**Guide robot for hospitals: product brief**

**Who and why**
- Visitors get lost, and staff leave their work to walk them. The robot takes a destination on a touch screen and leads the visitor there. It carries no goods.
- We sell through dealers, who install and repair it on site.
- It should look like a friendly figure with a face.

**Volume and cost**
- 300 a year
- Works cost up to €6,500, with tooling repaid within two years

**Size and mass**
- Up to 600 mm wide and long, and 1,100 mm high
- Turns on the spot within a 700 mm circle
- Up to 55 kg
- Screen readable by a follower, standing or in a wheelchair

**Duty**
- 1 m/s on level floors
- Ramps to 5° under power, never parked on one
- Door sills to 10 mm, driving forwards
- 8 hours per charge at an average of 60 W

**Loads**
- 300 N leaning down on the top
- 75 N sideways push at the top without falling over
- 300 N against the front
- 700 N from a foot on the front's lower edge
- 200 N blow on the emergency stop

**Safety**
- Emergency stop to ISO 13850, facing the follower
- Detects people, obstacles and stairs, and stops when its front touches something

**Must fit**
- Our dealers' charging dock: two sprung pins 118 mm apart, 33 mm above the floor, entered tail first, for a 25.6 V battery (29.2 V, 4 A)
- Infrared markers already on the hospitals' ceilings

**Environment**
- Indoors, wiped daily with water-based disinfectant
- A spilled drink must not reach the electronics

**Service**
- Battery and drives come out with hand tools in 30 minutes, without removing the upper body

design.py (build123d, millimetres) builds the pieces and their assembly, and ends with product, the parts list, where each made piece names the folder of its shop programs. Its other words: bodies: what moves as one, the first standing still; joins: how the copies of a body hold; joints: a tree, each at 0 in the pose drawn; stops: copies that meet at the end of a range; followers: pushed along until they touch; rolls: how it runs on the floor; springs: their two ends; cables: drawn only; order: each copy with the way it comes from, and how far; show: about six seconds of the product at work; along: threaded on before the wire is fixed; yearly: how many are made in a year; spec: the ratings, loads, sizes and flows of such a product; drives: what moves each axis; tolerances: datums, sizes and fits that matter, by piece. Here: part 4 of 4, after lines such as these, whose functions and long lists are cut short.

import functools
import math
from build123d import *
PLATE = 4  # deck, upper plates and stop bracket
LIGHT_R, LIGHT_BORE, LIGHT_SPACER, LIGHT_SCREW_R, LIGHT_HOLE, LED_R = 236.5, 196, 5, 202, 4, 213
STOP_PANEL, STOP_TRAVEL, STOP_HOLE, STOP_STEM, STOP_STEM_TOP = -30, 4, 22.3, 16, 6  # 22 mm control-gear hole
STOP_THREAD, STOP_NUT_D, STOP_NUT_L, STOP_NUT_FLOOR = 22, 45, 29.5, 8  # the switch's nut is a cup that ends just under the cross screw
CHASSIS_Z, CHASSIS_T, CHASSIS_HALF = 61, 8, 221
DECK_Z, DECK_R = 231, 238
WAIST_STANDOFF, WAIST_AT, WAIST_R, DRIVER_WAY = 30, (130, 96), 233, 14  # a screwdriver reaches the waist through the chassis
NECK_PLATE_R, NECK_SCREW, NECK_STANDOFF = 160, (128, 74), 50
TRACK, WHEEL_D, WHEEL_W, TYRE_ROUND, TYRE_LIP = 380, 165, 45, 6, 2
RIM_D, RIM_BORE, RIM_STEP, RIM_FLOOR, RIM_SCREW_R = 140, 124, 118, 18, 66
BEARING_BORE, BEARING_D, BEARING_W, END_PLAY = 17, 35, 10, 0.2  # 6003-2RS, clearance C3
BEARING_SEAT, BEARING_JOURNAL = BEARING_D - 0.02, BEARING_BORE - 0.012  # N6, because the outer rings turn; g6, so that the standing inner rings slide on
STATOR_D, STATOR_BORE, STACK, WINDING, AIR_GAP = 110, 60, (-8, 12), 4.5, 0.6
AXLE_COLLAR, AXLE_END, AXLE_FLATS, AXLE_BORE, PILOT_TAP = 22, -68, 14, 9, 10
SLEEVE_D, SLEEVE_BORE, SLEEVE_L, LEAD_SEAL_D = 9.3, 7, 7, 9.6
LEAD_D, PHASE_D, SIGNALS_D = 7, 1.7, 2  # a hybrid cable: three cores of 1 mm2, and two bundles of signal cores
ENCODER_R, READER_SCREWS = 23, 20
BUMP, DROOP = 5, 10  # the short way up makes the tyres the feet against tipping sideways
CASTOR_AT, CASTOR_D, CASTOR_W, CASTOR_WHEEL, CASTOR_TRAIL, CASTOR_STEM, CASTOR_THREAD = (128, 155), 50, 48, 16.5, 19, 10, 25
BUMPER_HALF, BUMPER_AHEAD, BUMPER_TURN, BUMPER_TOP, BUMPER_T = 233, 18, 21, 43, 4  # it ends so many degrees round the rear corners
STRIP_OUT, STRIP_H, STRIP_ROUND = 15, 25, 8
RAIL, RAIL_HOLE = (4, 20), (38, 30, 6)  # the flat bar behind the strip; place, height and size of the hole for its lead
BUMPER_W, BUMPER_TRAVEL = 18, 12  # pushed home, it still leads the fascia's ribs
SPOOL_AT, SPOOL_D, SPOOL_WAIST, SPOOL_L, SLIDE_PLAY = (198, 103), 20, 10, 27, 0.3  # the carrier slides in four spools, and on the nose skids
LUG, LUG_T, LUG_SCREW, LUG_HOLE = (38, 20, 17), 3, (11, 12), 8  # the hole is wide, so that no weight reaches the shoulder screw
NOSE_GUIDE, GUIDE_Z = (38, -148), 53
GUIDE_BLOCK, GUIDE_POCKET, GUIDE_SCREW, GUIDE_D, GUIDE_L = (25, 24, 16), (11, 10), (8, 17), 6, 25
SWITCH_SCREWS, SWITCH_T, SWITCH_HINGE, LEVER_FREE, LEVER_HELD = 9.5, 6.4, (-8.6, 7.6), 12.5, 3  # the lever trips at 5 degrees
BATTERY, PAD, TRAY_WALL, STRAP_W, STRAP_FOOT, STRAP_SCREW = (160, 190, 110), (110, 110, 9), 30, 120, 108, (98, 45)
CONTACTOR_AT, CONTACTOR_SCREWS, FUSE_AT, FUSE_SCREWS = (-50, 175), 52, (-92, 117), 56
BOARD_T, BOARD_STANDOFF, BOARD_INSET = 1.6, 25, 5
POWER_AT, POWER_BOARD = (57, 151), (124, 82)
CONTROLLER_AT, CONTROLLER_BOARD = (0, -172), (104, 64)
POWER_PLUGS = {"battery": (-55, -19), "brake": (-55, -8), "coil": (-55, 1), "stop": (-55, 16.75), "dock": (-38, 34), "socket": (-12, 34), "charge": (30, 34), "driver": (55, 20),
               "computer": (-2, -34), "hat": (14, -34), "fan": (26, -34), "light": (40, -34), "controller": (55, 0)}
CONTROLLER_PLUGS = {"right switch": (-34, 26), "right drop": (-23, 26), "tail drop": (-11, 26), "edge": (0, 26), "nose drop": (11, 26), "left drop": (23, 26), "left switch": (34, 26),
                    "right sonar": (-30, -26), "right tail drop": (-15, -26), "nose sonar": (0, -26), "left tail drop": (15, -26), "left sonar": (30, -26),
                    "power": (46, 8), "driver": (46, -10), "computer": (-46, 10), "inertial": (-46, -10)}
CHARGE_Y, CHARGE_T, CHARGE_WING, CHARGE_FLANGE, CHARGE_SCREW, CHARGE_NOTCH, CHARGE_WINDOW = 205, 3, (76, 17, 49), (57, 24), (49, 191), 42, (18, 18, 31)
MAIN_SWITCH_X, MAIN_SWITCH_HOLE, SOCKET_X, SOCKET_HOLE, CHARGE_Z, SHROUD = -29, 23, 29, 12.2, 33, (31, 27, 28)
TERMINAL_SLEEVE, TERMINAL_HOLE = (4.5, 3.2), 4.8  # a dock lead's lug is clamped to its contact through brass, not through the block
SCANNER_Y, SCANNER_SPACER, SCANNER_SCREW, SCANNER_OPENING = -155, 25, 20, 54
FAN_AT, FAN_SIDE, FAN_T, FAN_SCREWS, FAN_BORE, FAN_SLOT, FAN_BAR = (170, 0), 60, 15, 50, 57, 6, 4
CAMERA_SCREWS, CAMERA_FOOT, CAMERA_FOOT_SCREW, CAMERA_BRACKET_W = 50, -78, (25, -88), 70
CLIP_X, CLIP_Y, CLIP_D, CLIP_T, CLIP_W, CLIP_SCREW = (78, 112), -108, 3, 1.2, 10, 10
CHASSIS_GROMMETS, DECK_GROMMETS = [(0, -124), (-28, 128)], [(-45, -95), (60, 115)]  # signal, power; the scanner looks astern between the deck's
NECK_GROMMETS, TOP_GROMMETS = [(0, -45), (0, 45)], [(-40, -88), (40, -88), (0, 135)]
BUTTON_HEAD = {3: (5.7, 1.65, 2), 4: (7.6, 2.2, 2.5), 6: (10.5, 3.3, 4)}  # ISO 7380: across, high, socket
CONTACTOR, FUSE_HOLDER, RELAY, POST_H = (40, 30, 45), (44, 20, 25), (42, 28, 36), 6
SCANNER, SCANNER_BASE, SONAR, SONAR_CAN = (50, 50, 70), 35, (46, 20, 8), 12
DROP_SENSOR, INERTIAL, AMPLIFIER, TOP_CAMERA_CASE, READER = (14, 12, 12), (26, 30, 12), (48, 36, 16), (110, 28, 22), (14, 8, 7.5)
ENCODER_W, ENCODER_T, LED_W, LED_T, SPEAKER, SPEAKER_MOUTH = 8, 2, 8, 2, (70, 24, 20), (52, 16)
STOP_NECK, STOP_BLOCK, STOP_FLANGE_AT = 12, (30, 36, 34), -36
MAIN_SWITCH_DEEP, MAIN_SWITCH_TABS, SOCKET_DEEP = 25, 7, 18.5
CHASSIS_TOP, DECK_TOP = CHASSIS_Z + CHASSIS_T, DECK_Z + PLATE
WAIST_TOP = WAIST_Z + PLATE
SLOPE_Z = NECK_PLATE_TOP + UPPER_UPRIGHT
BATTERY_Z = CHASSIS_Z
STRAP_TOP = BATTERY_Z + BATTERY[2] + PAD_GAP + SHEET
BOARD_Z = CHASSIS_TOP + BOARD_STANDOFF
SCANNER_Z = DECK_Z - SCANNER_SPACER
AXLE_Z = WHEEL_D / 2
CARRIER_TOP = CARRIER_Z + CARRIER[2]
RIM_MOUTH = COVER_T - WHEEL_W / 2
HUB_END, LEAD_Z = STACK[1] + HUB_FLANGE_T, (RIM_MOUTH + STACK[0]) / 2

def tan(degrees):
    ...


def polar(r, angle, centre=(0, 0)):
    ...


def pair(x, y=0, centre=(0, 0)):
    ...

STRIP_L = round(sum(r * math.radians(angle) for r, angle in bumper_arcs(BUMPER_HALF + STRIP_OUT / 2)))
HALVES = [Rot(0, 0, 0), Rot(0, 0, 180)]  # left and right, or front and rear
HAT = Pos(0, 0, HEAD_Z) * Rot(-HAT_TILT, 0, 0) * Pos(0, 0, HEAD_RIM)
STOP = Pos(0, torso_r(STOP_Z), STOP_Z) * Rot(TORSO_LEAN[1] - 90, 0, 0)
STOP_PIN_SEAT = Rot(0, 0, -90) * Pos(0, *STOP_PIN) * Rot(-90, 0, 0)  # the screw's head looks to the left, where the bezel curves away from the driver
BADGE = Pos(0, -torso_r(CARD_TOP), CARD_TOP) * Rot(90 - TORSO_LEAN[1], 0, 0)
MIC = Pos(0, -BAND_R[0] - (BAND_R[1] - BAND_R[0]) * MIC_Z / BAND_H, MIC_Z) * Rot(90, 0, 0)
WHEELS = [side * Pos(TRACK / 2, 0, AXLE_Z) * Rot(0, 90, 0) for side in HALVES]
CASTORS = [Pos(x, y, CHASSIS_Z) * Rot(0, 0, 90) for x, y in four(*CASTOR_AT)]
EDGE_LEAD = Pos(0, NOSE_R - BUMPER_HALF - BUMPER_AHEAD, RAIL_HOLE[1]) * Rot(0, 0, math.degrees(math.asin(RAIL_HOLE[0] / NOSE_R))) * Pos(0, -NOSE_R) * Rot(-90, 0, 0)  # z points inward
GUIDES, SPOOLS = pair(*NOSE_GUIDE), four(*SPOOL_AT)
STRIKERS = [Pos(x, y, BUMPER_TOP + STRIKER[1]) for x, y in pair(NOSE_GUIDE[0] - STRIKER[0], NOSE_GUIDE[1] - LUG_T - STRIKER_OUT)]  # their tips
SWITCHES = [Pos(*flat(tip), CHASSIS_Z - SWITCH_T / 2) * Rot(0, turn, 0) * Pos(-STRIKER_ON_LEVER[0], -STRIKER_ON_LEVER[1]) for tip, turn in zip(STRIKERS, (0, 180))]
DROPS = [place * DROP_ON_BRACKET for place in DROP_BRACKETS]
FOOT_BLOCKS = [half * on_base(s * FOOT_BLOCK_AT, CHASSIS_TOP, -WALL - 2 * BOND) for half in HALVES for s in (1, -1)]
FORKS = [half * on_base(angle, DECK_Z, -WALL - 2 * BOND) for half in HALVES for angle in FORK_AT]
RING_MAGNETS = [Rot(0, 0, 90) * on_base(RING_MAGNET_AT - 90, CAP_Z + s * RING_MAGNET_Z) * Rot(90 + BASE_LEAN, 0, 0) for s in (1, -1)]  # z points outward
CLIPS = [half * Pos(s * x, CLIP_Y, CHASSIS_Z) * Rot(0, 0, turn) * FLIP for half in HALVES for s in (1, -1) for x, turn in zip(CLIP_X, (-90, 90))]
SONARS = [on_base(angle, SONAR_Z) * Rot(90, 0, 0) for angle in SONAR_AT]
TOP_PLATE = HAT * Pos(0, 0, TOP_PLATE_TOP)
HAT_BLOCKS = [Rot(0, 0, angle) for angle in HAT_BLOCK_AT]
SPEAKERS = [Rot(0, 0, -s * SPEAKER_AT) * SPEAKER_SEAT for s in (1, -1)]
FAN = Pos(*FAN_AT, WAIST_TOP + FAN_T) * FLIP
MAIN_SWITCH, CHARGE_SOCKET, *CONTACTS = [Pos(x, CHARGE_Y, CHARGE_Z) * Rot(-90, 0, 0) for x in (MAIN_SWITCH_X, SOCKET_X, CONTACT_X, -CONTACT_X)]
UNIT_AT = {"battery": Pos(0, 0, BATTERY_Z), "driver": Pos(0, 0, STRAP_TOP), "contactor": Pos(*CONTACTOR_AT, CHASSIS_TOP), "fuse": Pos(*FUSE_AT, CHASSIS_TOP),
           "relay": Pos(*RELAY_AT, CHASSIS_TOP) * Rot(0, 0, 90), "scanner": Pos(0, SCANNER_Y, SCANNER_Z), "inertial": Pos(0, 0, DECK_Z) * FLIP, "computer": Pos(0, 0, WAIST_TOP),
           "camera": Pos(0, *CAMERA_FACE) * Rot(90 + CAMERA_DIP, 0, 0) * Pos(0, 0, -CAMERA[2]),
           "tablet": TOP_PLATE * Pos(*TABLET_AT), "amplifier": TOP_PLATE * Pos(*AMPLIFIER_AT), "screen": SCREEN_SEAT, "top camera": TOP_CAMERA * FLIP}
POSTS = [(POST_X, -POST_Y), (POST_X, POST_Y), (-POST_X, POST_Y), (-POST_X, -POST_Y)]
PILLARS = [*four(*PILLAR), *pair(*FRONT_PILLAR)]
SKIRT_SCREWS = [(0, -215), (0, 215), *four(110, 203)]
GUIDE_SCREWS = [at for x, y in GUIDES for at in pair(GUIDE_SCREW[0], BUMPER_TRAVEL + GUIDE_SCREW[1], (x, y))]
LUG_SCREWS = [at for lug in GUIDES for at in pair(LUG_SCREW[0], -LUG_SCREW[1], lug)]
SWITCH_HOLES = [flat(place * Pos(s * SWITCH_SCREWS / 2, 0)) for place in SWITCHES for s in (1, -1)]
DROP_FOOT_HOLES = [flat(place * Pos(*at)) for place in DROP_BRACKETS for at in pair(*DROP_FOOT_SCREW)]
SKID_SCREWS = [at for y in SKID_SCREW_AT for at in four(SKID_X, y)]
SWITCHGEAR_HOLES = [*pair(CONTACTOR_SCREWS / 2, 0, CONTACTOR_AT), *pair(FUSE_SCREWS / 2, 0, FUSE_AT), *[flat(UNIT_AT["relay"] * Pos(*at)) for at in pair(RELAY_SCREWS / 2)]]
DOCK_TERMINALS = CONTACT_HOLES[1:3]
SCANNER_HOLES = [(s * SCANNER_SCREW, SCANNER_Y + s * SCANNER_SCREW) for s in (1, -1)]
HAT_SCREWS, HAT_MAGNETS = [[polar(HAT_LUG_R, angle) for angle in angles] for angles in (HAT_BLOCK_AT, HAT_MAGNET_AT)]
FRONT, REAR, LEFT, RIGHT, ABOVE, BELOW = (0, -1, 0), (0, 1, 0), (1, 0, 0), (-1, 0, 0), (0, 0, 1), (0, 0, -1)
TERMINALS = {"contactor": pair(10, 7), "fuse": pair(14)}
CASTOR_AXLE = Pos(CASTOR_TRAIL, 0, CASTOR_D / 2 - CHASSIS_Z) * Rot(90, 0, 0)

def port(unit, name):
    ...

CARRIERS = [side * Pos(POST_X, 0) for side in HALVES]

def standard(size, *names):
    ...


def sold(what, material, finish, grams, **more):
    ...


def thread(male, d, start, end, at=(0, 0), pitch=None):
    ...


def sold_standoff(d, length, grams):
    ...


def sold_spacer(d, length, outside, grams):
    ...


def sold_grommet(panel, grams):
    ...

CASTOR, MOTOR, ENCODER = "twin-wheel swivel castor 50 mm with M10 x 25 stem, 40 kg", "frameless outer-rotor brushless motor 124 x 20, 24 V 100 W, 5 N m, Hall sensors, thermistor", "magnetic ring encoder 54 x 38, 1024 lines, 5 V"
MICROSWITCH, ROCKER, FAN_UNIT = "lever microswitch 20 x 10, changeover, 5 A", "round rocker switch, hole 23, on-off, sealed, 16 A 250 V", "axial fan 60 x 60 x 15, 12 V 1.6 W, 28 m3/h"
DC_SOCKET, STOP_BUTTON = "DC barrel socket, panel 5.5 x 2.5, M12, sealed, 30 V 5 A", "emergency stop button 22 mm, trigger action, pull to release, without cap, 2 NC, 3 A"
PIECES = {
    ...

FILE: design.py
    **standard("CLINCH M4", "Clinch nut"),
    **standard("INSERT M4x8", "Insert"),
    **standard("MAGNET 8x3", "Ring magnet", "Cover magnet", "Hat magnet", "Bezel magnet"),
    **standard("BEARING 6003", "Bearing inner ring", "Bearing outer ring"),
    **standard("ORING 121x1.5", "Cover seal"),
    "Board standoff": sold_standoff(3, BOARD_STANDOFF, 5.6),
    "Neck standoff": sold_standoff(4, NECK_STANDOFF, 18),
    "Light spacer": sold_spacer(3, LIGHT_SPACER, 6, 0.27),
    "Scanner spacer": sold_spacer(4, SCANNER_SPACER, 8, 2.4),
    "Terminal sleeve": sold(f"brass round spacer M3 x {CHARGE_T}, plain, outside {TERMINAL_SLEEVE[0]}, nickel-plated", "brass", "nickel", 0.2),
    "Waist standoff": sold("hexagon standoff M6 x 30, female-female, 10 across flats, brass", "brass", "brass", 16.5,
                           threads=[thread(False, 6, end, WAIST_STANDOFF / 2) for end in (0, WAIST_STANDOFF)]),
    "Cable clip": sold("nylon P-clip 3 mm, 10 wide, M4, black", "pa6", "black plastic", 0.5),
    "Chassis grommet": sold_grommet(CHASSIS_T, 6),
    "Deck grommet": sold_grommet(PLATE, 4.8),
    "Plate grommet": sold_grommet(PLATE, 4.8),
    "Shoulder screw": sold("shoulder screw 6 x 25, M5, ISO 7379, 12.9, with locking patch", "alloy steel 12.9", "blackened steel", 9.3, threads=[thread(True, 5, -2.4, -9.5)]),
    "Key": sold("parallel key DIN6885 A 6 x 6 x 14, steel C45", "steel C45", "bright steel", 3.6),
    "Circlip": sold("shaft circlip DIN 471 20 x 1.2, groove 19 x 1.3", "spring steel", "blackened spring steel", 1.3, flexible=True),
    "Lead sleeve": sold("silicone cable sleeve for a 9 mm hole, bore 7, 7 long", "silicone", "black rubber", 0.2),
    "Lead seal": sold("silicone cable seal for a 9 mm hole and a 7 mm cable, 7 long", "silicone", "black rubber", 0.2),
    "Bush": sold("linear ball bush 12 x 21 x 30, standard, 410 N", "bearing steel", "ground steel", 32),
    "Bumper strip": sold(f"pressure-sensitive safety edge {STRIP_H} x {STRIP_OUT}, {STRIP_L} long, hollow, self-adhesive foot, with 8k2 end resistor, 3.3 V", "rubber EPDM", "black rubber", 270),
    "Disc seal": sold("soft closed-cell EPDM foam tape 4 x 1.5, self-adhesive, 5 kPa", "foam", "black foam", 0.7),
    "Castor stem": sold(CASTOR, "zinc steel", "zinc steel", 29.5, threads=[thread(True, CASTOR_STEM, 0, CASTOR_THREAD)]),
    "Castor hood": sold(CASTOR, "pa6", "black plastic", 27.6),
    "Castor wheel": sold(CASTOR, "pa6", "black plastic", 17.3),
    "Motor stator": sold(MOTOR, "electrical steel and copper", "copper", 1150),
    "Motor rotor": sold(MOTOR, "steel and NdFeB", "nickel", 380),
    "Encoder ring": sold(ENCODER, "ferrite on steel", "black", 12),
    "Encoder reader": sold(ENCODER, "pbt", "black plastic", 3),
    "Bumper switch": sold(MICROSWITCH, "pbt", "black plastic", 1.6),
    "Bumper switch lever": sold(MICROSWITCH, "stainless steel 301", "stainless steel", 0.15),
    "Main switch": sold(ROCKER, "pa6", "black plastic", 6),
    "Main switch rocker": sold(ROCKER, "pc", "black plastic", 2.5),
    "Charge socket": sold(DC_SOCKET, "pa6, glass-filled", "black plastic", 2.6, threads=[thread(True, 12, -14, 0, pitch=1)]),
    "Charge socket nut": sold(DC_SOCKET, "brass, nickel-plated", "nickel", 2.1, threads=[thread(False, 12, 0, 4.3, pitch=1)]),
    "Stop button": sold(STOP_BUTTON, "pa6", "grey plastic", 42, threads=[thread(True, STOP_THREAD, STOP_PANEL - PLATE, STOP_PANEL - PLATE + STOP_NECK)]),
    "Stop button plunger": sold(STOP_BUTTON, "pa6", "red plastic", 8),
    "Fan frame": sold(FAN_UNIT, "pbt, glass-filled", "black plastic", 24.4),
    "Fan rotor": sold(FAN_UNIT, "pbt, glass-filled", "dark grey plastic", 16.8),
    "Battery": sold("LiFePO4 battery pack 25.6 V 20 Ah, 30 A, one port for charge and discharge, with protection board, thermistor and CAN gauge", "ABS case", "blue plastic", 5000),
    "Motor driver": sold("dual brushless servo driver 24-48 V, 2 x 15 A, CAN, with its own logic supply and a stop input that brakes by the windings", "aluminium case", "black anodised aluminium", 430),
    "Contactor": sold("DC contactor 40 A, coil 24 V 2 W", "pbt", "black plastic", 110),
    "Brake relay": sold("power relay, flange mount, 4 break contacts 15 A, coil 24 V 1.5 W", "pc", "grey plastic", 70),
    "Fuse holder": sold("blade fuse holder with 25 A fuse, 32 V", "pa6", "black plastic", 25),
    "Laser scanner": sold("laser scanner 360 degrees, 10 m, 12 V 2 W", "pc", "black plastic", 130, threads=[thread(False, 3, 0, 6, (x, y - SCANNER_Y)) for x, y in SCANNER_HOLES]),
    "Sonar": sold("ultrasonic range sensor, two 14 mm transducers, 40 kHz, 5 V 0.1 W", "ABS", "black plastic", 14),
    "Drop sensor": sold("infrared distance sensor 2-15 cm, 5 V 0.1 W", "ABS", "black plastic", 4),
    "Inertial unit": sold("inertial sensor module, 6 axes, 5 V 0.2 W", "aluminium case", "black anodised aluminium", 20),
    "Navigation computer": sold("fanless box computer 12 V 15 W", "aluminium case", "black anodised aluminium", 950),
    "Depth camera": sold("depth camera, USB 5 V 2.5 W", "ABS", "black plastic", 90, threads=[thread(False, 3, 0, 6, at) for at in pair(CAMERA_SCREWS / 2)]),
    "Top camera": sold("infrared ceiling-marker camera, USB 5 V 2 W", "ABS", "black plastic", 90),
    "Screen computer": sold("Android board computer in a case, with radio, 12 V 6 W", "ABS", "grey plastic", 220),
    "Touch screen": sold("touch screen 10.8 inch, 12 V 5 W", "glass and steel", "#1c2c4c plastic", 650),
    "Amplifier": sold("stereo amplifier module 12 V, 2 x 3 W", "aluminium case", "aluminium", 40),
    "Speaker": sold("boxed loudspeaker 70 x 24 x 20, 4 ohm 3 W", "ABS", "black plastic", 26),
    "Microphone": sold("electret microphone 9.7 mm, 2 V", "aluminium", "black", 0.6),
    "LED strip": sold("bendable LED strip 8 mm, blue, 12 V 4 W, coated to IP65, self-adhesive", "polyimide", "white plastic", 18),
    "Lanyard": sold("lanyard 17 mm with card loop", "polyester webbing", "#b4a4dc fabric", 14),
}


def n(name, *numbers):
    """Copies by their numbers."""
    return [f"{name}-{k}" for k in numbers]


def upto(name, last, first=1):
    return n(name, *range(first, last + 1))


def share(name, each, k):
    """The k-th lot of so many copies."""
    return upto(name, each * k, each * (k - 1) + 1)


def one(*names, k=1):
    return [f"{name}-{k}" for name in names]


def way(place, local=ABOVE):
    return [round(v, 6) for v in (place * Pos(*local)).position - place.position]


def point(place, *local):
    return [round(v, 3) for v in (place * Pos(*local or (0, 0, 0))).position]


SIDES, SWITCH_NAMES = {1: "left", 2: "right"}, {1: "left switch", 2: "right switch"}
BODIES = {"frame": ["Chassis-1"],
          "bumper": [*one("Bumper carrier", "Bumper rail", "Bumper strip"), *upto("Bumper lug", len(GUIDES)), *upto("Striker", len(STRIKERS)), *upto("Lug screw", len(LUG_SCREWS))],
          "stop button": one("Stop button plunger", "Stop cap", "Stop cap screw"), "rocker": one("Main switch rocker"), "fan": one("Fan rotor"),
          **{name: n("Bumper switch lever", k) for k, name in SWITCH_NAMES.items()},
          **{f"castor {k}": n("Castor hood", k) for k in range(1, 5)},
          **{f"castor wheel {k}": n("Castor wheel", k) for k in range(1, 9)}}
JOINS = [*[[copy, other, "glue"] for other, copies in {
    "Front cover-1": ["Fascia-1", *upto("Sonar", 3), *share("Reflector", 2, 1), *share("Foot block", 2, 1), *share("Cover fork", 4, 1), *share("Cover magnet", 2, 1)],
    "Rear cover-1": [*share("Reflector", 2, 2), *share("Foot block", 2, 2), *share("Cover fork", 4, 2), *share("Cover magnet", 2, 2)],
    **{f"Wheel ring-{k}": [f"Wheel cap-{k}", *share("Ring magnet", 2, k)] for k in SIDES},
    "Face shell-1": one("Back shell", "Left eye", "Right eye", "Smile", "Neck ring", "Band"),  # the seam is filled, and the head is painted as one
    "Back shell-1": one("Neck ring", "Band"),
    "Hat-1": [*upto("Hat magnet", 4), *upto("Hat block", len(HAT_BLOCKS)), "Disc seal-1"], "Top glass-1": one("Touch screen"), "Top bezel-1": [*one("Top glass", "Camera well"), *upto("Bezel magnet", 4)],
    "Camera well-1": one("Top window"), "Collar-1": one("Neck window"), "Deck-1": [*one("LED strip", "Scanner collar"), *upto("Grommet collar", 2)],
    "Band-1": ["Microphone-1", *upto("Speaker baffle", 2)], **{f"Speaker baffle-{k}": n("Speaker", k) for k in SIDES},
    "Bumper rail-1": one("Bumper strip"), "Bumper carrier-1": one("Bumper strip"), "Battery strap-1": one("Battery pad")}.items() for copy in copies],
    ["Stop bezel-1", "Torso-1", "glue"],  # with polyurethane adhesive, on primed faces
    ["Bumper rail-1", "Bumper carrier-1", "weld"],
    *[[*one(a, b, k=k), "magnet"] for a, b in (("Ring magnet", "Cover magnet"), ("Bezel magnet", "Hat magnet")) for k in range(1, 5)],
    *[[f"Insert-{k}", f"Foot block-{k}", "press"] for k in range(1, 5)],  # melted in, knurl and all
    *[[f"Clinch nut-{k}", "Battery strap-1" if k < 5 else "Slope bracket-1", "press"] for k in range(1, 9)],
    *[[f"Buffer-{k}", f"Guide post-{k}", "glue"] for k in range(1, 5)],
    *[[f"Buffer-{k}", "Chassis-1", "glue"] for k in range(5, 9)],
    *[[copy, f"{plate_name}-1", "snap"] for plate_name, copies in {"Chassis": upto("Chassis grommet", 2), "Deck": upto("Deck grommet", 2), "Waist plate": n("Plate grommet", 1, 2),
                                                                   "Neck plate": n("Plate grommet", 3, 4), "Top plate": n("Plate grommet", 5, 6, 7)}.items() for copy in copies],
    ["Main switch-1", "Charging block-1", "snap"],
    ["Lanyard-1", "Torso-1", "rests"], ["Lanyard-1", "Collar-1", "rests"],  # a loop that hangs round the neck, and can't pass the head
    ["Staff card-1", "Lanyard-1", "linked"]]
JOINTS = [{"name": "bumper", "type": "slide", "on": "frame", "moves": "bumper", "at": [0, NOSE_GUIDE[1], GUIDE_Z], "axis": REAR, "range": [0, BUMPER_TRAVEL]},
          {"name": "stop button", "type": "slide", "on": "frame", "moves": "stop button", "at": point(STOP), "axis": way(STOP, BELOW), "range": [0, STOP_TRAVEL], "holds_by": one("Stop button", "Stop button plunger")},
          {"name": "main switch", "type": "hinge", "on": "frame", "moves": "rocker", "at": point(MAIN_SWITCH), "axis": RIGHT, "range": [0, 20], "holds_by": one("Main switch", "Main switch rocker")},
          {"name": "fan", "type": "hinge", "on": "frame", "moves": "fan", "at": point(FAN), "axis": ABOVE},
          *[{"name": name, "type": "hinge", "on": "frame", "moves": name, "at": point(SWITCHES[k - 1], *SWITCH_HINGE), "axis": way(SWITCHES[k - 1], BELOW), "range": [LEVER_HELD - LEVER_FREE, 1]} for k, name in SWITCH_NAMES.items()],
          *[{"name": f"castor {k}", "type": "hinge", "on": "frame", "moves": f"castor {k}", "at": point(place), "axis": ABOVE} for k, place in enumerate(CASTORS, 1)],
          *[{"name": f"castor wheel {k}", "type": "hinge", "on": f"castor {(k + 1) // 2}", "moves": f"castor wheel {k}", "at": point(CASTORS[(k - 1) // 2] * CASTOR_AXLE), "axis": LEFT} for k in range(1, 9)]]
STOPS = [{"joint": "bumper", "at": 0, "between": one("Bumper lug", "Shoulder screw")}, {"joint": "bumper", "at": BUMPER_TRAVEL, "between": one("Bumper lug", "Bumper block")},
         *[{"joint": "stop button", "at": end, "between": one("Stop button plunger", "Stop button")} for end in (0, STOP_TRAVEL)]]
SPRINGS = [{"copy": f"Bumper spring-{k}", "from": ["frame", [x, y + GUIDE_L - LUG_T, GUIDE_Z]], "to": ["bumper", [x, y, GUIDE_Z]]} for k, (x, y) in enumerate(GUIDES, 1)]

for k, side in SIDES.items():
    outer, inner = 2 * k - 1, 2 * k
    bushes = [*share("Bush", 2, k), *share("Bush", 2, k + 2)]
    BODIES[f"{side} carrier"] = [*one("Wheel carrier", "Axle clamp", "Axle", "Key", "Stator hub", "Motor stator", "Circlip", "Encoder reader", "Lead sleeve", "Lead seal", k=k),
                                 *share("Reader screw", 2, k), *share("Bearing inner ring", 2, k), *share("Clamp screw", 4, k), *bushes]
    BODIES[f"{side} wheel"] = [*one("Rim", "Tyre", "Motor rotor", "Motor cover", "Encoder ring", "Cover seal", k=k), *share("Bearing outer ring", 2, k), *share("Motor screw", 6, k)]
    JOINS += [[*one(a, b, k=k), "glue"] for a, b in (("Tyre", "Rim"), ("Motor rotor", "Rim"), ("Motor stator", "Stator hub"), ("Encoder ring", "Motor cover"))]
    JOINS += [[copy, f"Wheel carrier-{k}", "glue"] for copy in bushes]  # with retaining compound
    JOINS += [[copy, f"Axle-{k}", "press"] for copy in one("Lead sleeve", "Lead seal", k=k)]
    JOINS += [[f"Bearing outer ring-{outer}", f"Rim-{k}", "press"], [f"Bearing outer ring-{inner}", f"Motor cover-{k}", "press"]]
    JOINTS += [{"name": f"{side} suspension", "type": "slide", "on": "frame", "moves": f"{side} carrier", "at": point(CARRIERS[k - 1], 0, 0, AXLE_Z), "axis": ABOVE, "range": [-DROOP, BUMP]},
               {"name": f"{side} wheel", "type": "hinge", "on": f"{side} carrier", "moves": f"{side} wheel", "at": point(WHEELS[k - 1]), "axis": LEFT}]
    STOPS += [{"joint": f"{side} suspension", "at": end, "between": one("Bush", "Buffer", k=number)} for end, number in ((BUMP, outer), (-DROOP, outer + 4))]
    SPRINGS += [{"copy": f"Suspension spring-{j}", "from": [f"{side} carrier", [*POSTS[j - 1], CARRIER_TOP]], "to": ["frame", [*POSTS[j - 1], DECK_Z]]} for j in (outer, inner)]


def put(copies, side=None, travel=30):
    copies = [copies] if isinstance(copies, str) else copies
    return {"put": copies, "from": list(side), "travel": travel} if side else {"put": copies}


def group(name, *steps):
    return {"group": name, "steps": list(steps)}


def suspension_steps(k):
    """A wheel carrier, with the posts and springs that it slides on."""
    side, posts = SIDES[k], (2 * k - 1, 2 * k)
    return [*[group(f"post {j}", put(f"Guide post-{j}"), put(f"Buffer-{j}", BELOW, 100)) for j in posts],
            group(f"{side} suspension", put(f"Wheel carrier-{k}"), put(share("Bush", 2, k), ABOVE, 40), put(share("Bush", 2, k + 2), BELOW, 40),
                  *[put(f"@post {j}", ABOVE, 100) for j in posts], put(share("Buffer", 2, k + 2), BELOW)),
            put(f"@{side} suspension", ABOVE, 200), put(share("Post screw", 2, k), BELOW), put(share("Suspension spring", 2, k), ABOVE, 110)]


def motor_steps(k):
    """A hub motor is built on the bench, and goes up into its carrier from below."""
    side, out, inward, keyed = SIDES[k], way(WHEELS[k - 1]), way(WHEELS[k - 1], BELOW), way(WHEELS[k - 1], REAR)
    outer, inner = [one("Bearing outer ring", "Bearing inner ring", k=j) for j in (2 * k - 1, 2 * k)]
    return [group(f"{side} rim", put(f"Rim-{k}"), put(outer, inward, 60), put(f"Motor rotor-{k}", inward, 50), put(f"Tyre-{k}", inward, 60)),
            group(f"{side} cover", put(f"Motor cover-{k}"), put(inner, out), put(f"Encoder ring-{k}", out), put(f"Cover seal-{k}", out)),
            group(f"{side} stator", put(f"Stator hub-{k}"), put(f"Motor stator-{k}", inward, 40), put(f"Encoder reader-{k}", inward), put(share("Reader screw", 2, k), inward)),
            group(f"{side} motor", put(f"Axle-{k}"), put(f"Lead seal-{k}", inward), put(one("Lead sleeve", "Key", k=k), keyed), put(f"@{side} stator", out, 60), put(f"Circlip-{k}", out),
                  put(f"@{side} cover", inward, 70), put(f"@{side} rim", out, 60), put(share("Motor screw", 6, k), inward)),
            put(f"@{side} motor", BELOW, 180), put(f"Axle clamp-{k}", BELOW, 80), put(share("Clamp screw", 4, k), BELOW, 90)]


def cover_steps(name, k, *more):
    """A cover with its reflectors, feet, forks and magnets."""
    feet = (2 * k - 1, 2 * k)
    return [*[group(f"foot {j}", put(f"Foot block-{j}"), put(f"Insert-{j}", BELOW)) for j in feet],
            group(name, put(f"{name.capitalize()}-1"), put(n("Reflector", *feet), BELOW), *[put(f"@foot {j}", way(FOOT_BLOCKS[j - 1], REAR)) for j in feet],
                  *[put(f"Cover fork-{j}", way(FORKS[j - 1], REAR)) for j in range(4 * k - 3, 4 * k + 1)], *magnet_steps("Cover magnet", k), *more)]


def magnet_steps(name, k):
    return [put(copy, way(HALVES[k - 1] * place, BELOW)) for copy, place in zip(share(name, 2, k), RING_MAGNETS)]


HAT_UP, HAT_DOWN = way(HAT), way(HAT, BELOW)
# What is serviced goes in last, so that it comes out first; wheel rings and top disc come off with a suction cup.
ORDER = [
    # Base
    put("Chassis-1"), put(upto("Chassis grommet", 2), ABOVE), put(upto("Cable clip", len(CLIPS)), BELOW), put(upto("Clip screw", len(CLIPS)), BELOW),
    put("Skirt-1", BELOW, 80), put(upto("Skirt screw", len(SKIRT_SCREWS)), BELOW),
    *[step for k in range(1, 5) for step in (put([*one("Castor stem", "Castor hood", k=k), *share("Castor wheel", 2, k)], BELOW, 40), put(f"Castor nut-{k}", ABOVE))],
    put(upto("Pillar", len(PILLARS)), ABOVE), put(upto("Pillar screw", len(PILLARS)), BELOW),
    *suspension_steps(1), *suspension_steps(2),
    *[put(one("Bumper switch", "Bumper switch lever", k=k), BELOW) for k in SWITCH_NAMES], put(upto("Switch screw", len(SWITCH_HOLES)), BELOW),
    *[group(f"guide {k}", put(f"Bumper block-{k}"), put(f"Bumper spring-{k}", FRONT), put(f"Bumper lug-{k}", FRONT), put(f"Shoulder screw-{k}", FRONT, 45)) for k in SIDES],
    group("bumper", put("Bumper carrier-1"), put("Bumper rail-1", BELOW), put("Bumper strip-1", BELOW), *[put(f"@guide {k}", ABOVE) for k in SIDES], put(upto("Lug screw", len(LUG_SCREWS)), ABOVE),
          put(upto("Striker", len(STRIKERS)), REAR)),
    put("@bumper", BELOW, 80), put(upto("Block screw", len(GUIDE_SCREWS)), BELOW),
    *[{"put": [f"Bumper spool-{k}"], "path": [[-math.copysign(SPOOL_D / 2, x), 0, 0], [0, 0, -70]]} for k, (x, _) in enumerate(SPOOLS, 1)], put(upto("Spool screw", len(SPOOLS)), BELOW, 50),
    *[step for k, place in enumerate(DROPS, 1) for step in (
        group(f"drop {k}", put(f"Drop bracket-{k}"), put(f"Drop sensor-{k}", way(place), 20), put(share("Drop sensor screw", 2, k), way(place), 20)), put(f"@drop {k}", BELOW, 60))],
    put(upto("Drop bracket screw", len(DROP_FOOT_HOLES)), BELOW),
    group("charging block", put("Charging block-1"), put(upto("Charging contact", 2), REAR), put(upto("Terminal sleeve", 2), FRONT), put(upto("Contact screw", 4), FRONT),
          put("Charge socket-1", REAR), put("Charge socket nut-1", FRONT, 40), put(one("Main switch", "Main switch rocker"), REAR, 60)),
    put("@charging block", BELOW, 70), put(upto("Charging block screw", 2), BELOW, 70),
    put([*upto("Nose skid", 2), *upto("Tail skid", 2)], BELOW, 70), put(upto("Skid screw", len(SKID_SCREWS)), BELOW, 70),
    group("strap", put("Battery strap-1"), put(upto("Clinch nut", 4), BELOW, 130), put("Battery pad-1", BELOW, 130), put("Motor driver-1", ABOVE), put(upto("Driver screw", 4), ABOVE, 40)),
    put("@strap", ABOVE, 200), put(upto("Strap screw", 4), ABOVE, 200),
    put(one("Contactor", "Fuse holder", "Brake relay"), ABOVE, 200), put(upto("Switchgear screw", len(SWITCHGEAR_HOLES)), ABOVE, 200),
    put(upto("Board standoff", 8), ABOVE, 200), put(one("Power board", "Controller board"), ABOVE, 200), put(upto("Board screw", 8), ABOVE),
    group("scanner", put("Scanner plate-1"), put("Laser scanner-1", ABOVE), put(upto("Scanner screw", 2), BELOW), put(upto("Scanner spacer", 3), ABOVE)),
    group("deck", put("Deck-1"), put(upto("Deck grommet", 2), ABOVE), put("Inertial unit-1", BELOW), put(upto("Inertial unit screw", 2), BELOW), put("@scanner", BELOW, 60), put(upto("Hanger screw", 3), ABOVE, 50),
          put(["Scanner collar-1", *upto("Grommet collar", 2)], ABOVE, 50)),
    put("@deck", ABOVE, 60), put(upto("Deck screw", len(POSTS) + len(PILLARS)), ABOVE),
    put("LED strip-1", ABOVE, 60), put(upto("Light spacer", 6), ABOVE), put("Light ring-1", ABOVE, 60), put(upto("Light ring screw", 6), ABOVE),
    # Upper body, on the bench
    group("depth camera", put("Camera bracket-1"), put("Depth camera-1", way(UNIT_AT["camera"])), put(upto("Camera screw", 2), way(UNIT_AT["camera"], BELOW))),
    group("collar", put("Collar-1"), put("Neck window-1", REAR, 60)),
    group("band", put("Band-1"), put("Microphone-1", way(HAT * MIC, BELOW)),
          *[put(copy, way(HAT * place, BELOW)) for k, place in enumerate(SPEAKERS, 1) for copy in one("Speaker baffle", "Speaker", k=k)]),
    group("head", put("Face shell-1"), put(one("Left eye", "Right eye", "Smile"), REAR, 220), put("Neck ring-1", REAR, 200), put("Back shell-1", REAR, 200), put("@band", HAT_UP)),
    group("slope", put("Slope bracket-1"), put(upto("Clinch nut", 8, 5), HAT_DOWN, 10)),
    group("top plate", put("Top plate-1"), put(n("Plate grommet", 5, 6, 7), HAT_UP)),
    group("hat", put("Hat-1"), put([*upto("Hat magnet", 4), "Disc seal-1"], HAT_UP), *[put(f"Hat block-{k}", way(HAT * place, RIGHT)) for k, place in enumerate(HAT_BLOCKS, 1)]),
    group("top camera", put("Camera well-1"), put("Top window-1", ABOVE), put("Top camera-1", BELOW), put(upto("Top camera screw", 2), BELOW)),
    group("top disc", put("Top bezel-1"), put(upto("Bezel magnet", 4), HAT_UP), put("Top glass-1", HAT_UP), put("@top camera", HAT_UP, 60), put("Touch screen-1", HAT_DOWN)),
    group("stop switch", put("Stop bracket-1"), put(one("Stop button", "Stop button plunger"), way(STOP, BELOW), 40), put("Stop button nut-1", way(STOP), 40)),
    group("computer shelf", put("Waist plate-1"), put(n("Plate grommet", 1, 2), ABOVE), put("Navigation computer-1", ABOVE), put(upto("Computer screw", 4), ABOVE, 60),
          put(one("Fan frame", "Fan rotor"), ABOVE), put(upto("Fan screw", 4), ABOVE), put("@stop switch", ABOVE), put(upto("Stop bracket screw", 2), BELOW),
          put(upto("Waist standoff", 4), BELOW), put(upto("Waist screw", 4), ABOVE)),
    group("upper body", put("Neck plate-1"), put(n("Plate grommet", 3, 4), ABOVE), put(upto("Upper upright", 4), ABOVE), put(upto("Upper upright screw", 4), BELOW),
          put(upto("Lower upright", 4), BELOW), put(upto("Lower upright screw", 8, 5), ABOVE),
          put("Torso-1", ABOVE, 550), put(upto("Neck standoff", 4), ABOVE), put("@depth camera", ABOVE, 360), put(upto("Camera bracket screw", 2), ABOVE, 60),
          put("@collar", ABOVE, 360), put("@head", ABOVE, 320), put(upto("Neck screw", 4), ABOVE, 400), put("@slope", ABOVE, 120), put(upto("Upper upright screw", 8, 5), ABOVE, 140),
          put("@top plate", HAT_UP), put(upto("Top plate screw", 4), HAT_UP, 60), put("@hat", HAT_UP, 130), put(upto("Hat screw", len(HAT_SCREWS)), HAT_UP, 70),
          put(one("Screen computer", "Amplifier"), HAT_UP, 80), put(upto("Hat unit screw", 6), HAT_UP, 80), put("@top disc", HAT_UP, 70),
          put("@computer shelf", BELOW, 160), put(upto("Lower upright screw", 4), BELOW),
          put("Stop bezel-1", way(STOP), 40), put("Stop cap-1", way(STOP), 40), put("Stop cap screw-1", way(STOP * STOP_PIN_SEAT), 50)),
    put("@upper body", ABOVE, 60), put(upto("Waist screw", 8, 5), BELOW),
    # Motors and battery from below, then the covers
    *motor_steps(1), *motor_steps(2),
    put("Battery-1", BELOW, 180), put("Battery tray-1", BELOW, 90), put(upto("Tray screw", 4), BELOW, 70),
    *cover_steps("front cover", 1, *[put(f"Sonar-{k}", way(place, BELOW)) for k, place in enumerate(SONARS, 1)], put("Fascia-1", FRONT, 200)),
    *cover_steps("rear cover", 2),
    put("@front cover", FRONT, 300), put("@rear cover", REAR, 300), put(upto("Foot screw", 4), BELOW, 80),
    *[step for k, side in SIDES.items() for step in (group(f"{side} trim", put(f"Wheel ring-{k}"), *magnet_steps("Ring magnet", k), put(f"Wheel cap-{k}", way(WHEELS[k - 1]))), put(f"@{side} trim", way(WHEELS[k - 1])))],
    put("Staff card-1", way(BADGE)), {"put": ["Lanyard-1"], "in_place": "tied"},  # closed by its clasp
]


def cable(d, finish, *corners):
    """A cable along straight runs, bent round each corner. A corner is a point of the frame, or (body, point)."""
    bodies, points = zip(*[(c[0], Vector(c[1])) if len(c) == 2 else ("frame", Vector(c)) for c in corners])
    runs = [b - a for a, b in zip(points, points[1:])]
    through = [(bodies[0], points[0], runs[0])]
    for k, (before, after) in enumerate(zip(runs, runs[1:]), 1):
        cut = min(3.3 * d * tan(before.get_angle(after) / 2), before.length * (0.95 if k == 1 else 0.48), after.length * (0.95 if k == len(runs) - 1 else 0.48))
        through += [(bodies[k], points[k] - before.normalized() * cut, before), (bodies[k], points[k] + after.normalized() * cut, after)]
    through.append((bodies[-1], points[-1], runs[-1]))
    return {"d": d, "finish": finish, "through": [[body, [round(v, 2) for v in at], [round(v, 4) for v in run.normalized()]] for body, at, run in through]}


def lead(unit_name, name, out=25):
    """From a unit's socket straight out."""
    return [point(UNIT_AT[unit_name] * port(unit_name, name), 0, 0, z) for z in (0, out)]


def post_lead(unit_name, k, z):
    """From a terminal post straight up."""
    x, y, top = point(UNIT_AT[unit_name], *TERMINALS[unit_name][k], POST_H + {"contactor": CONTACTOR, "fuse": FUSE_HOLDER}[unit_name][2])
    return [(x, y, top), (x, y, z)]


def power_plug(name, z, beside=0):
    x, y = POWER_PLUGS[name]
    return [(POWER_AT[0] + x, POWER_AT[1] + y + beside, height) for height in (BOARD_Z + BOARD_T, z)]


def controller_plug(name, z):
    x, y = CONTROLLER_PLUGS[name]
    return [(CONTROLLER_AT[0] + x, CONTROLLER_AT[1] + y, height) for height in (BOARD_Z + BOARD_T, z)]


def riser(hole, dx, dy, *heights):
    """Straight through a grommet, beside its middle."""
    return [(hole[0] + dx, hole[1] + dy, z) for z in heights]


def into_hat(k, dx, dy):
    """Up through the slope bracket and a grommet of the top plate."""
    return [point(TOP_PLATE, TOP_GROMMETS[k][0] + dx, TOP_GROMMETS[k][1] + dy, z) for z in (-35, 14)]


def motor_cables(k):
    """The sheathed cable rises from the axle's seal to the driver in a slack bow; its plug is crimped on after threading.
    Inside the motor its cores lie bonded on the stator's hub, clear of the encoder's ring."""
    side, coil, hub, mouth = SIDES[k], STATOR_BORE / 2 + 5, STACK[0] - 1.1, AXLE_END + SLEEVE_L
    carried = lambda *points: [(f"{side} carrier", point(WHEELS[k - 1], *local)) for local in points]
    core = lambda d, colour, x, y, *on: cable(d, colour, *carried((x, y, mouth), (x, y, LEAD_Z - y), *on))
    end, out = lead("driver", side, 35)
    return [cable(LEAD_D, BLACK, *carried((0, 0, mouth), (0, 0, abs(out[0]) - TRACK / 2)), (out[0], 36, 118), (out[0], 0, 150), out, end),
            *[core(PHASE_D, RED, x, -1, (x, 13, LEAD_Z + 1), (x, 22, hub), (x, coil, hub)) for x in (-1.8, 0, 1.8)],
            core(SIGNALS_D, GREY, 1.1, 0.9, (1.1, 15, LEAD_Z - 0.9), (12, 22, hub), (*polar(coil, 60), hub)),
            core(SIGNALS_D, GREY, -1.1, 0.9, (-1.1, 18, LEAD_Z - 0.9), (-17, 18, hub), (-27, 0, hub), (-27, -ENCODER_R, hub), (-13, -ENCODER_R, LEAD_Z), (-READER[0] / 2, -ENCODER_R, LEAD_Z))]


def through_chassis(plug, dx, dy, high, low):
    """From a plug of the controller down through the signal grommet."""
    return [*controller_plug(plug, high), *riser(SIGNAL_HOLE, dx, dy, high, low)]


def drop_lead(k):
    """Into a drop sensor's lower side."""
    return [point(DROPS[k], 0, -DROP_SENSOR[1] / 2 - out, DROP_SENSOR[2] / 2) for out in (9, 0)]


def past_castor(s, y, k):
    """Through two clips to a corner's drop sensor, outside the castor's swing."""
    return [(130 * s, y, CLIP_Z), (148 * s, y - math.copysign(12, y), 38), *drop_lead(k)]


def to_tail(plug, lane, dx, dy, low):
    """From a plug of the controller along the battery's right side, and down through the power grommet."""
    return [*controller_plug(plug, 140 + lane), (-112, -110, 185 + lane), (-112, POWER_HOLE[1], 185 + lane), *riser(POWER_HOLE, dx, dy, 172 + lane, low)]


def service_loop(name):
    """From the computer to the neck, with enough slack to plug it in before the shelf is raised."""
    end, out = lead("computer", name, 120)
    return [end, out, (out[0], -150, 385)]


RED, BLACK, GREY = "red rubber", "black rubber", "grey rubber"
SIGNAL_HOLE, POWER_HOLE = CHASSIS_GROMMETS
SIGNAL_WAY, POWER_WAY = DECK_GROMMETS
TAB_Y, TABS_Z = CHARGE_Y - MAIN_SWITCH_DEEP, (CHARGE_Z + MAIN_SWITCH_TABS / 2, CHARGE_Z - MAIN_SWITCH_TABS / 2)
CLIP_Z = CHASSIS_Z - CLIP_T - CLIP_D / 2

# Rail      Source                                       Current     Loads, and the cable that reaches each
# 25.6 V    battery and 25 A fuse                        21 A peak   contactor, on 2.5 mm2 cores; main switch and power board (5 A), on 1.5 mm2 cores
# 25.6 V    contactor; its coil is fed by the power      18 A peak   motor driver: each wheel has one hybrid cable (three phases of 1 mm2, 5 A rated and 10 A peak;
#           board, through the stop button's first contact           ring encoder, Hall sensors and thermistor, 5 V)
# 25.6 V    power board                                  0.3 A       the driver's logic, which stays on; its stop input, through the stop button's second contact;
#                                                                    its link capacitors, charged through 200 ohm before the contactor closes;
#                                                                    the brake relay's coil, beside the contactor's: dropped, it shorts both motors' phases (six cores of 1 mm2)
# 12 V      converters on the power board                3 A         navigation computer (which feeds scanner and cameras), screen computer
#                                                                    (which feeds screen, amplifier, microphone), fan, LED strip
# 5 V       converter on the power board                 0.5 A       controller board: safety edge, bumper switches, drop sensors, sonars, inertial unit,
#                                                                    RS-232 to the computer, CAN to the driver and on to the battery's gauge
# 29.2 V    dock contacts behind a relay, or the socket  4 A         the battery, through a blocking diode each; the controller senses both, and then doesn't drive
# It is for level floors. It takes ramps to 5 degrees under power, and never parks on one: with its windings shorted it creeps down at 0.1 m/s
# The driver brakes at 2 m/s2, under the 2.5 that lifts the rear castors. Within 0.5 m of what scanner or sonars see, and over floor that the
# depth camera hasn't seen, it goes at 0.15 m/s: it then stops in 10 mm, within the bumper's 12 mm and the 50 mm or more by which the drop sensors lead the wheels
# It backs only into its dock, at 0.1 m/s and with 40 N of thrust; a stall, or a tail drop sensor that reads long or short, stops it
# A lead with several cores is drawn as one cable, and its plug is left out
CABLES = [
    # Battery to drives
    cable(3.6, RED, *lead("battery", "plus", FUSE_AT[1] - BATTERY[1] / 2), *post_lead("fuse", 1, BATTERY_Z + 92)[::-1]),
    cable(3.6, RED, *post_lead("fuse", 0, 140), *post_lead("contactor", 1, 140)[::-1]),
    cable(3, RED, *post_lead("contactor", 1, 136), *riser(POWER_HOLE, -7, 2, 136, TABS_Z[1]), (MAIN_SWITCH_X, 158, TABS_Z[1]), (MAIN_SWITCH_X, TAB_Y, TABS_Z[1])),
    cable(3, RED, (MAIN_SWITCH_X, TAB_Y, TABS_Z[0]), (MAIN_SWITCH_X, 155, TABS_Z[0]), *riser(POWER_HOLE, -3, -5, TABS_Z[0], 142), *power_plug("battery", 142, 2.5)[::-1]),
    cable(3.6, RED, *post_lead("contactor", 0, STRAP_TOP + 16), *lead("driver", "plus", 60)[::-1]),
    cable(3.6, BLACK, *lead("battery", "minus", 30), *lead("driver", "minus", 76)[::-1]),
    cable(3, BLACK, *lead("battery", "board", 34.5), *power_plug("battery", 120, -2.5)[::-1]),
    cable(3, GREY, *power_plug("coil", 148), *lead("contactor", "coil", 34)[::-1]),
    cable(3, GREY, *power_plug("brake", 196), (-104, 104, 196), (-104, -110, 196), *lead("relay", "coil", 60)[::-1]),
    cable(7, BLACK, *lead("driver", "phases", 24), (-95, -90, 185), *lead("relay", "phases", 50)[::-1]),
    cable(4, GREY, *power_plug("driver", STRAP_TOP + 16), *lead("driver", "logic", 100)[::-1]),
    cable(3, GREY, *lead("battery", "gauge", 13), *lead("driver", "gauge", 59.5)[::-1]),
    *motor_cables(1), *motor_cables(2),
    # Charging
    *[cable(2.5, colour, *power_plug("dock", 127), *riser(POWER_HOLE, 6, dy, 127, 20), (x, 152, 20), (x, 176, CHARGE_Z), (x, CHARGE_Y - CHARGE_T - BUTTON_HEAD[3][1], CHARGE_Z))
      for colour, x, dy in ((RED, DOCK_TERMINALS[0], -4), (BLACK, DOCK_TERMINALS[1], 0))],
    cable(3, GREY, *power_plug("socket", 133), (2, 160, 133), *riser(POWER_HOLE, 1, 7, 133, 40), (SOCKET_X, 152, CHARGE_Z), (SOCKET_X, CHARGE_Y - SOCKET_DEEP, CHARGE_Z)),
    cable(4, GREY, *power_plug("charge", BATTERY_Z + 92), *lead("battery", "charge", 40)[::-1]),
    # Power board to the upper floors
    cable(4, GREY, *power_plug("stop", 208), *riser(POWER_WAY, -6, 3, 208, 310), *[point(STOP, 0, 0, STOP_PANEL - PLATE - STOP_BLOCK[2] - out) for out in (25, 0)]),
    cable(4, BLACK, *power_plug("computer", 170), *riser(POWER_WAY, -4, -4, 205, WAIST_TOP + 25), *lead("computer", "power", 25)[::-1]),
    cable(4, BLACK, *power_plug("hat", 170), *riser(POWER_WAY, 2, -5, 210, 320), *riser(NECK_GROMMETS[1], 0, 0, 390, 700), (20, -15, SLOPE_Z + 20), *into_hat(1, 6, 0), lead("tablet", "power")[0]),
    cable(2.4, BLACK, *power_plug("fan", 180), *riser(POWER_WAY, 6, 1, 212, 280), (135, 118, 280), (FAN_AT[0], 60, 280), (FAN_AT[0], FAN_SIDE / 2, 280)),
    cable(2.4, BLACK, *power_plug("light", 185), *riser(POWER_WAY, 2, 6, 218, 246), (62, 160, 240), (62, 180, DECK_TOP + 1.5), (*polar(LED_R - LED_W / 2, 73), DECK_TOP + 1.5)),
    cable(4.5, GREY, *power_plug("controller", 180), (116, 110, 180), (116, -110, 180), *controller_plug("power", 180)[::-1]),
    # Controller to sensors, driver and computer
    *[cable(2.4, GREY, *through_chassis(f"{side} switch", 8 * s, -3, 125, 45), point(SWITCHES[k - 1], -8, -7, -12.8 * s), point(SWITCHES[k - 1], -8, -7, -1.6 * s))
      for (k, side), s in zip(SIDES.items(), (1, -1))],
    *[cable(2.4, GREY, *through_chassis(f"{side} drop", 4 * s, 3, 130, 48), (24 * s, CLIP_Y, CLIP_Z), *past_castor(s, CLIP_Y, k))
      for side, s, k in (("left", 1, 2), ("right", -1, 0))],
    cable(2.4, GREY, *through_chassis("nose drop", 2, -7, 119, 36), *drop_lead(1)),
    cable(2.4, GREY, *through_chassis("edge", -2, -2, 122, 30), (25, -140, 30), *[("bumper", point(EDGE_LEAD, 0, 0, z)) for z in (80, 0)]),
    cable(2.4, GREY, *to_tail("tail drop", 0, -4, 8, 50), (-8, 160, 40), *drop_lead(4)),
    *[cable(2.4, GREY, *to_tail(f"{side} tail drop", lane, dx, dy, 48), (POWER_HOLE[0] + 28 * s, -CLIP_Y, CLIP_Z), *past_castor(s, -CLIP_Y, k))
      for side, s, k, lane, dx, dy in (("left", 1, 3, 4, 2, -9), ("right", -1, 5, 8, -8, -4))],
    # The sonars' leads are long enough to be unplugged with the front cover drawn forward
    *[cable(3, GREY, *controller_plug(f"{side} sonar", 150), (35 * s, -150, 150), (95 * s, -125, 150), point(place, 0, -45, -45), point(place, 0, 0, -45), point(place, 0, 0, -SONAR_CAN - SONAR[2]))
      for side, s, place in (("right", -1, SONARS[0]), ("left", 1, SONARS[2]))],
    cable(3, GREY, *controller_plug("nose sonar", 135), (0, -140, 135), (0, -140, 165), point(SONARS[1], 0, -40, -SONAR_CAN - SONAR[2] / 2), point(SONARS[1], 0, -SONAR[1] / 2, -SONAR_CAN - SONAR[2] / 2)),
    cable(4, GREY, *controller_plug("driver", 150), (32, -165, 175), (40, -125, 190), *lead("driver", "bus", 40)[::-1]),
    cable(3, GREY, *controller_plug("inertial", 160), (-20, -110, 195), *lead("inertial", "data", 50)[::-1]),
    cable(4, GREY, *controller_plug("computer", 150), *riser(SIGNAL_WAY, -6, 0, 195, WAIST_TOP + 24), *lead("computer", "controller", 15)[::-1]),
    cable(3.5, GREY, *lead("scanner", "data", 20), *riser(SIGNAL_WAY, 5, 0, SCANNER_Z + 9, WAIST_TOP + 24), *lead("computer", "scanner", 15)[::-1]),
    # Computer to neck and hat
    cable(3.5, BLACK, *service_loop("camera"), *riser(NECK_GROMMETS[0], -6, 0, 395, 505), *lead("camera", "data", 35)[::-1]),
    cable(3.5, BLACK, *service_loop("top camera"), *riser(NECK_GROMMETS[0], 0, 5, 390, 700), (-22, -15, SLOPE_Z + 20), *into_hat(0, -5, -3),
          *[point(TOP_PLATE, x, y, 16) for x, y in ((-100, -60), (-100, 0), (-122, 0), (-122, -85))], *lead("top camera", "data", 35)[::-1]),  # with a loop for lifting the top disc
    cable(4, GREY, *service_loop("tablet"), *riser(NECK_GROMMETS[0], 5, -2, 395, 700), (-12, -15, SLOPE_Z + 20), *into_hat(0, 6, 0), lead("tablet", "network")[0]),
    # In the hat
    *[cable(1.2, colour, point(HAT * MIC, 0, s, -4.5), point(HAT * MIC, 0, s, -25), point(HAT, 95 + s, -130, 30 + s), point(HAT, 95 + s, s - 94, 45), *into_hat(1, s - 7, s - 6),
            *[point(UNIT_AT["tablet"] * port("tablet", "microphone") * Pos(s, 0, z)) for z in (12, 0)]) for colour, s in ((RED, 1), (BLACK, -1))],
    cable(4, BLACK, *lead("tablet", "screen", 20), *[point(TOP_PLATE, x, y, 11) for x, y in ((80, 90), (120, 90), (120, 20))], *lead("screen", "video", 29)[::-1]),  # with a loop, likewise
    cable(3, BLACK, *lead("tablet", "sound", 25), *lead("amplifier", "in", 61)[::-1]),
    *[cable(2.4, BLACK, *lead("amplifier", side, 20), *into_hat(2, 5 * s, 0)[::-1], *[point(HAT * place, 0, 0, -SPEAKER[2] - out) for out in (20, 0)])
      for side, s, place in zip(("left", "right"), (1, -1), SPEAKERS)],
]

product = {
    "name": "Hospital guide robot",
    "yearly": 300,
    "pieces": PIECES,
    "bodies": BODIES,
    "joins": JOINS,
    "joints": JOINTS,
    "stops": STOPS,
    "springs": SPRINGS,
    "followers": [{"joint": name, "between": one("Bumper switch lever", "Striker", k=k), "toward": -1} for k, name in SWITCH_NAMES.items()],
    "drives": [{"joint": f"{side} wheel", "by": one("Motor stator", "Motor rotor", k=k), "rated": 5, "peak": 10, "speed": 700, "brake": False} for k, side in SIDES.items()],
    "rolls": {"along": FRONT, "wheels": [*[[f"{side} wheel", f"Tyre-{k}"] for k, side in SIDES.items()], *[[f"castor wheel {k}", f"Castor wheel-{k}"] for k in range(1, 9)]]},
    "cables": CABLES,
    "order": ORDER,
    "show": [{"light": True, "seconds": 0.5},
             {"move": {"roll": 700, "fan": 1440}, "seconds": 2},
             {"move": {"bumper": BUMPER_TRAVEL}, "seconds": 0.4},
             {"move": {"bumper": 0, **{f"castor {k}": 180 for k in range(1, 5)}}, "seconds": 0.8},
             {"move": {"roll": 0}, "seconds": 1.8},
             {"move": {"stop button": STOP_TRAVEL}, "seconds": 0.5}],
    "spec": {"size": [2 * (BUMPER_HALF + STRIP_OUT), None, 980], "grams": 48000, "volts": 25.6, "watts": 60, "run_hours": 8,
             "loads": [{"on": "Stop cap-1", "newtons": 200, "way": way(STOP, BELOW)}, {"on": "Hat-1", "newtons": 300, "way": list(BELOW)}, {"on": "Bumper strip-1", "newtons": 300, "way": list(REAR)},
                       {"on": "Bumper carrier-1", "newtons": 700, "way": list(BELOW), "at": [0, -BUMPER_AHEAD - BUMPER_HALF + RAIL[0], BUMPER_TOP]}]},
    # The bearing seats are drawn at the middle of N6.
    "tolerances": {"Rim": {"features": [{"at": [BEARING_SEAT / 2, 0, RIM_FLOOR + BEARING_W / 2], "size": "JS6"}]},
                   "Motor cover": {"features": [{"at": [BEARING_SEAT / 2, 0, RIM_MOUTH - BEARING_W / 2], "size": "JS6"}]}},
}
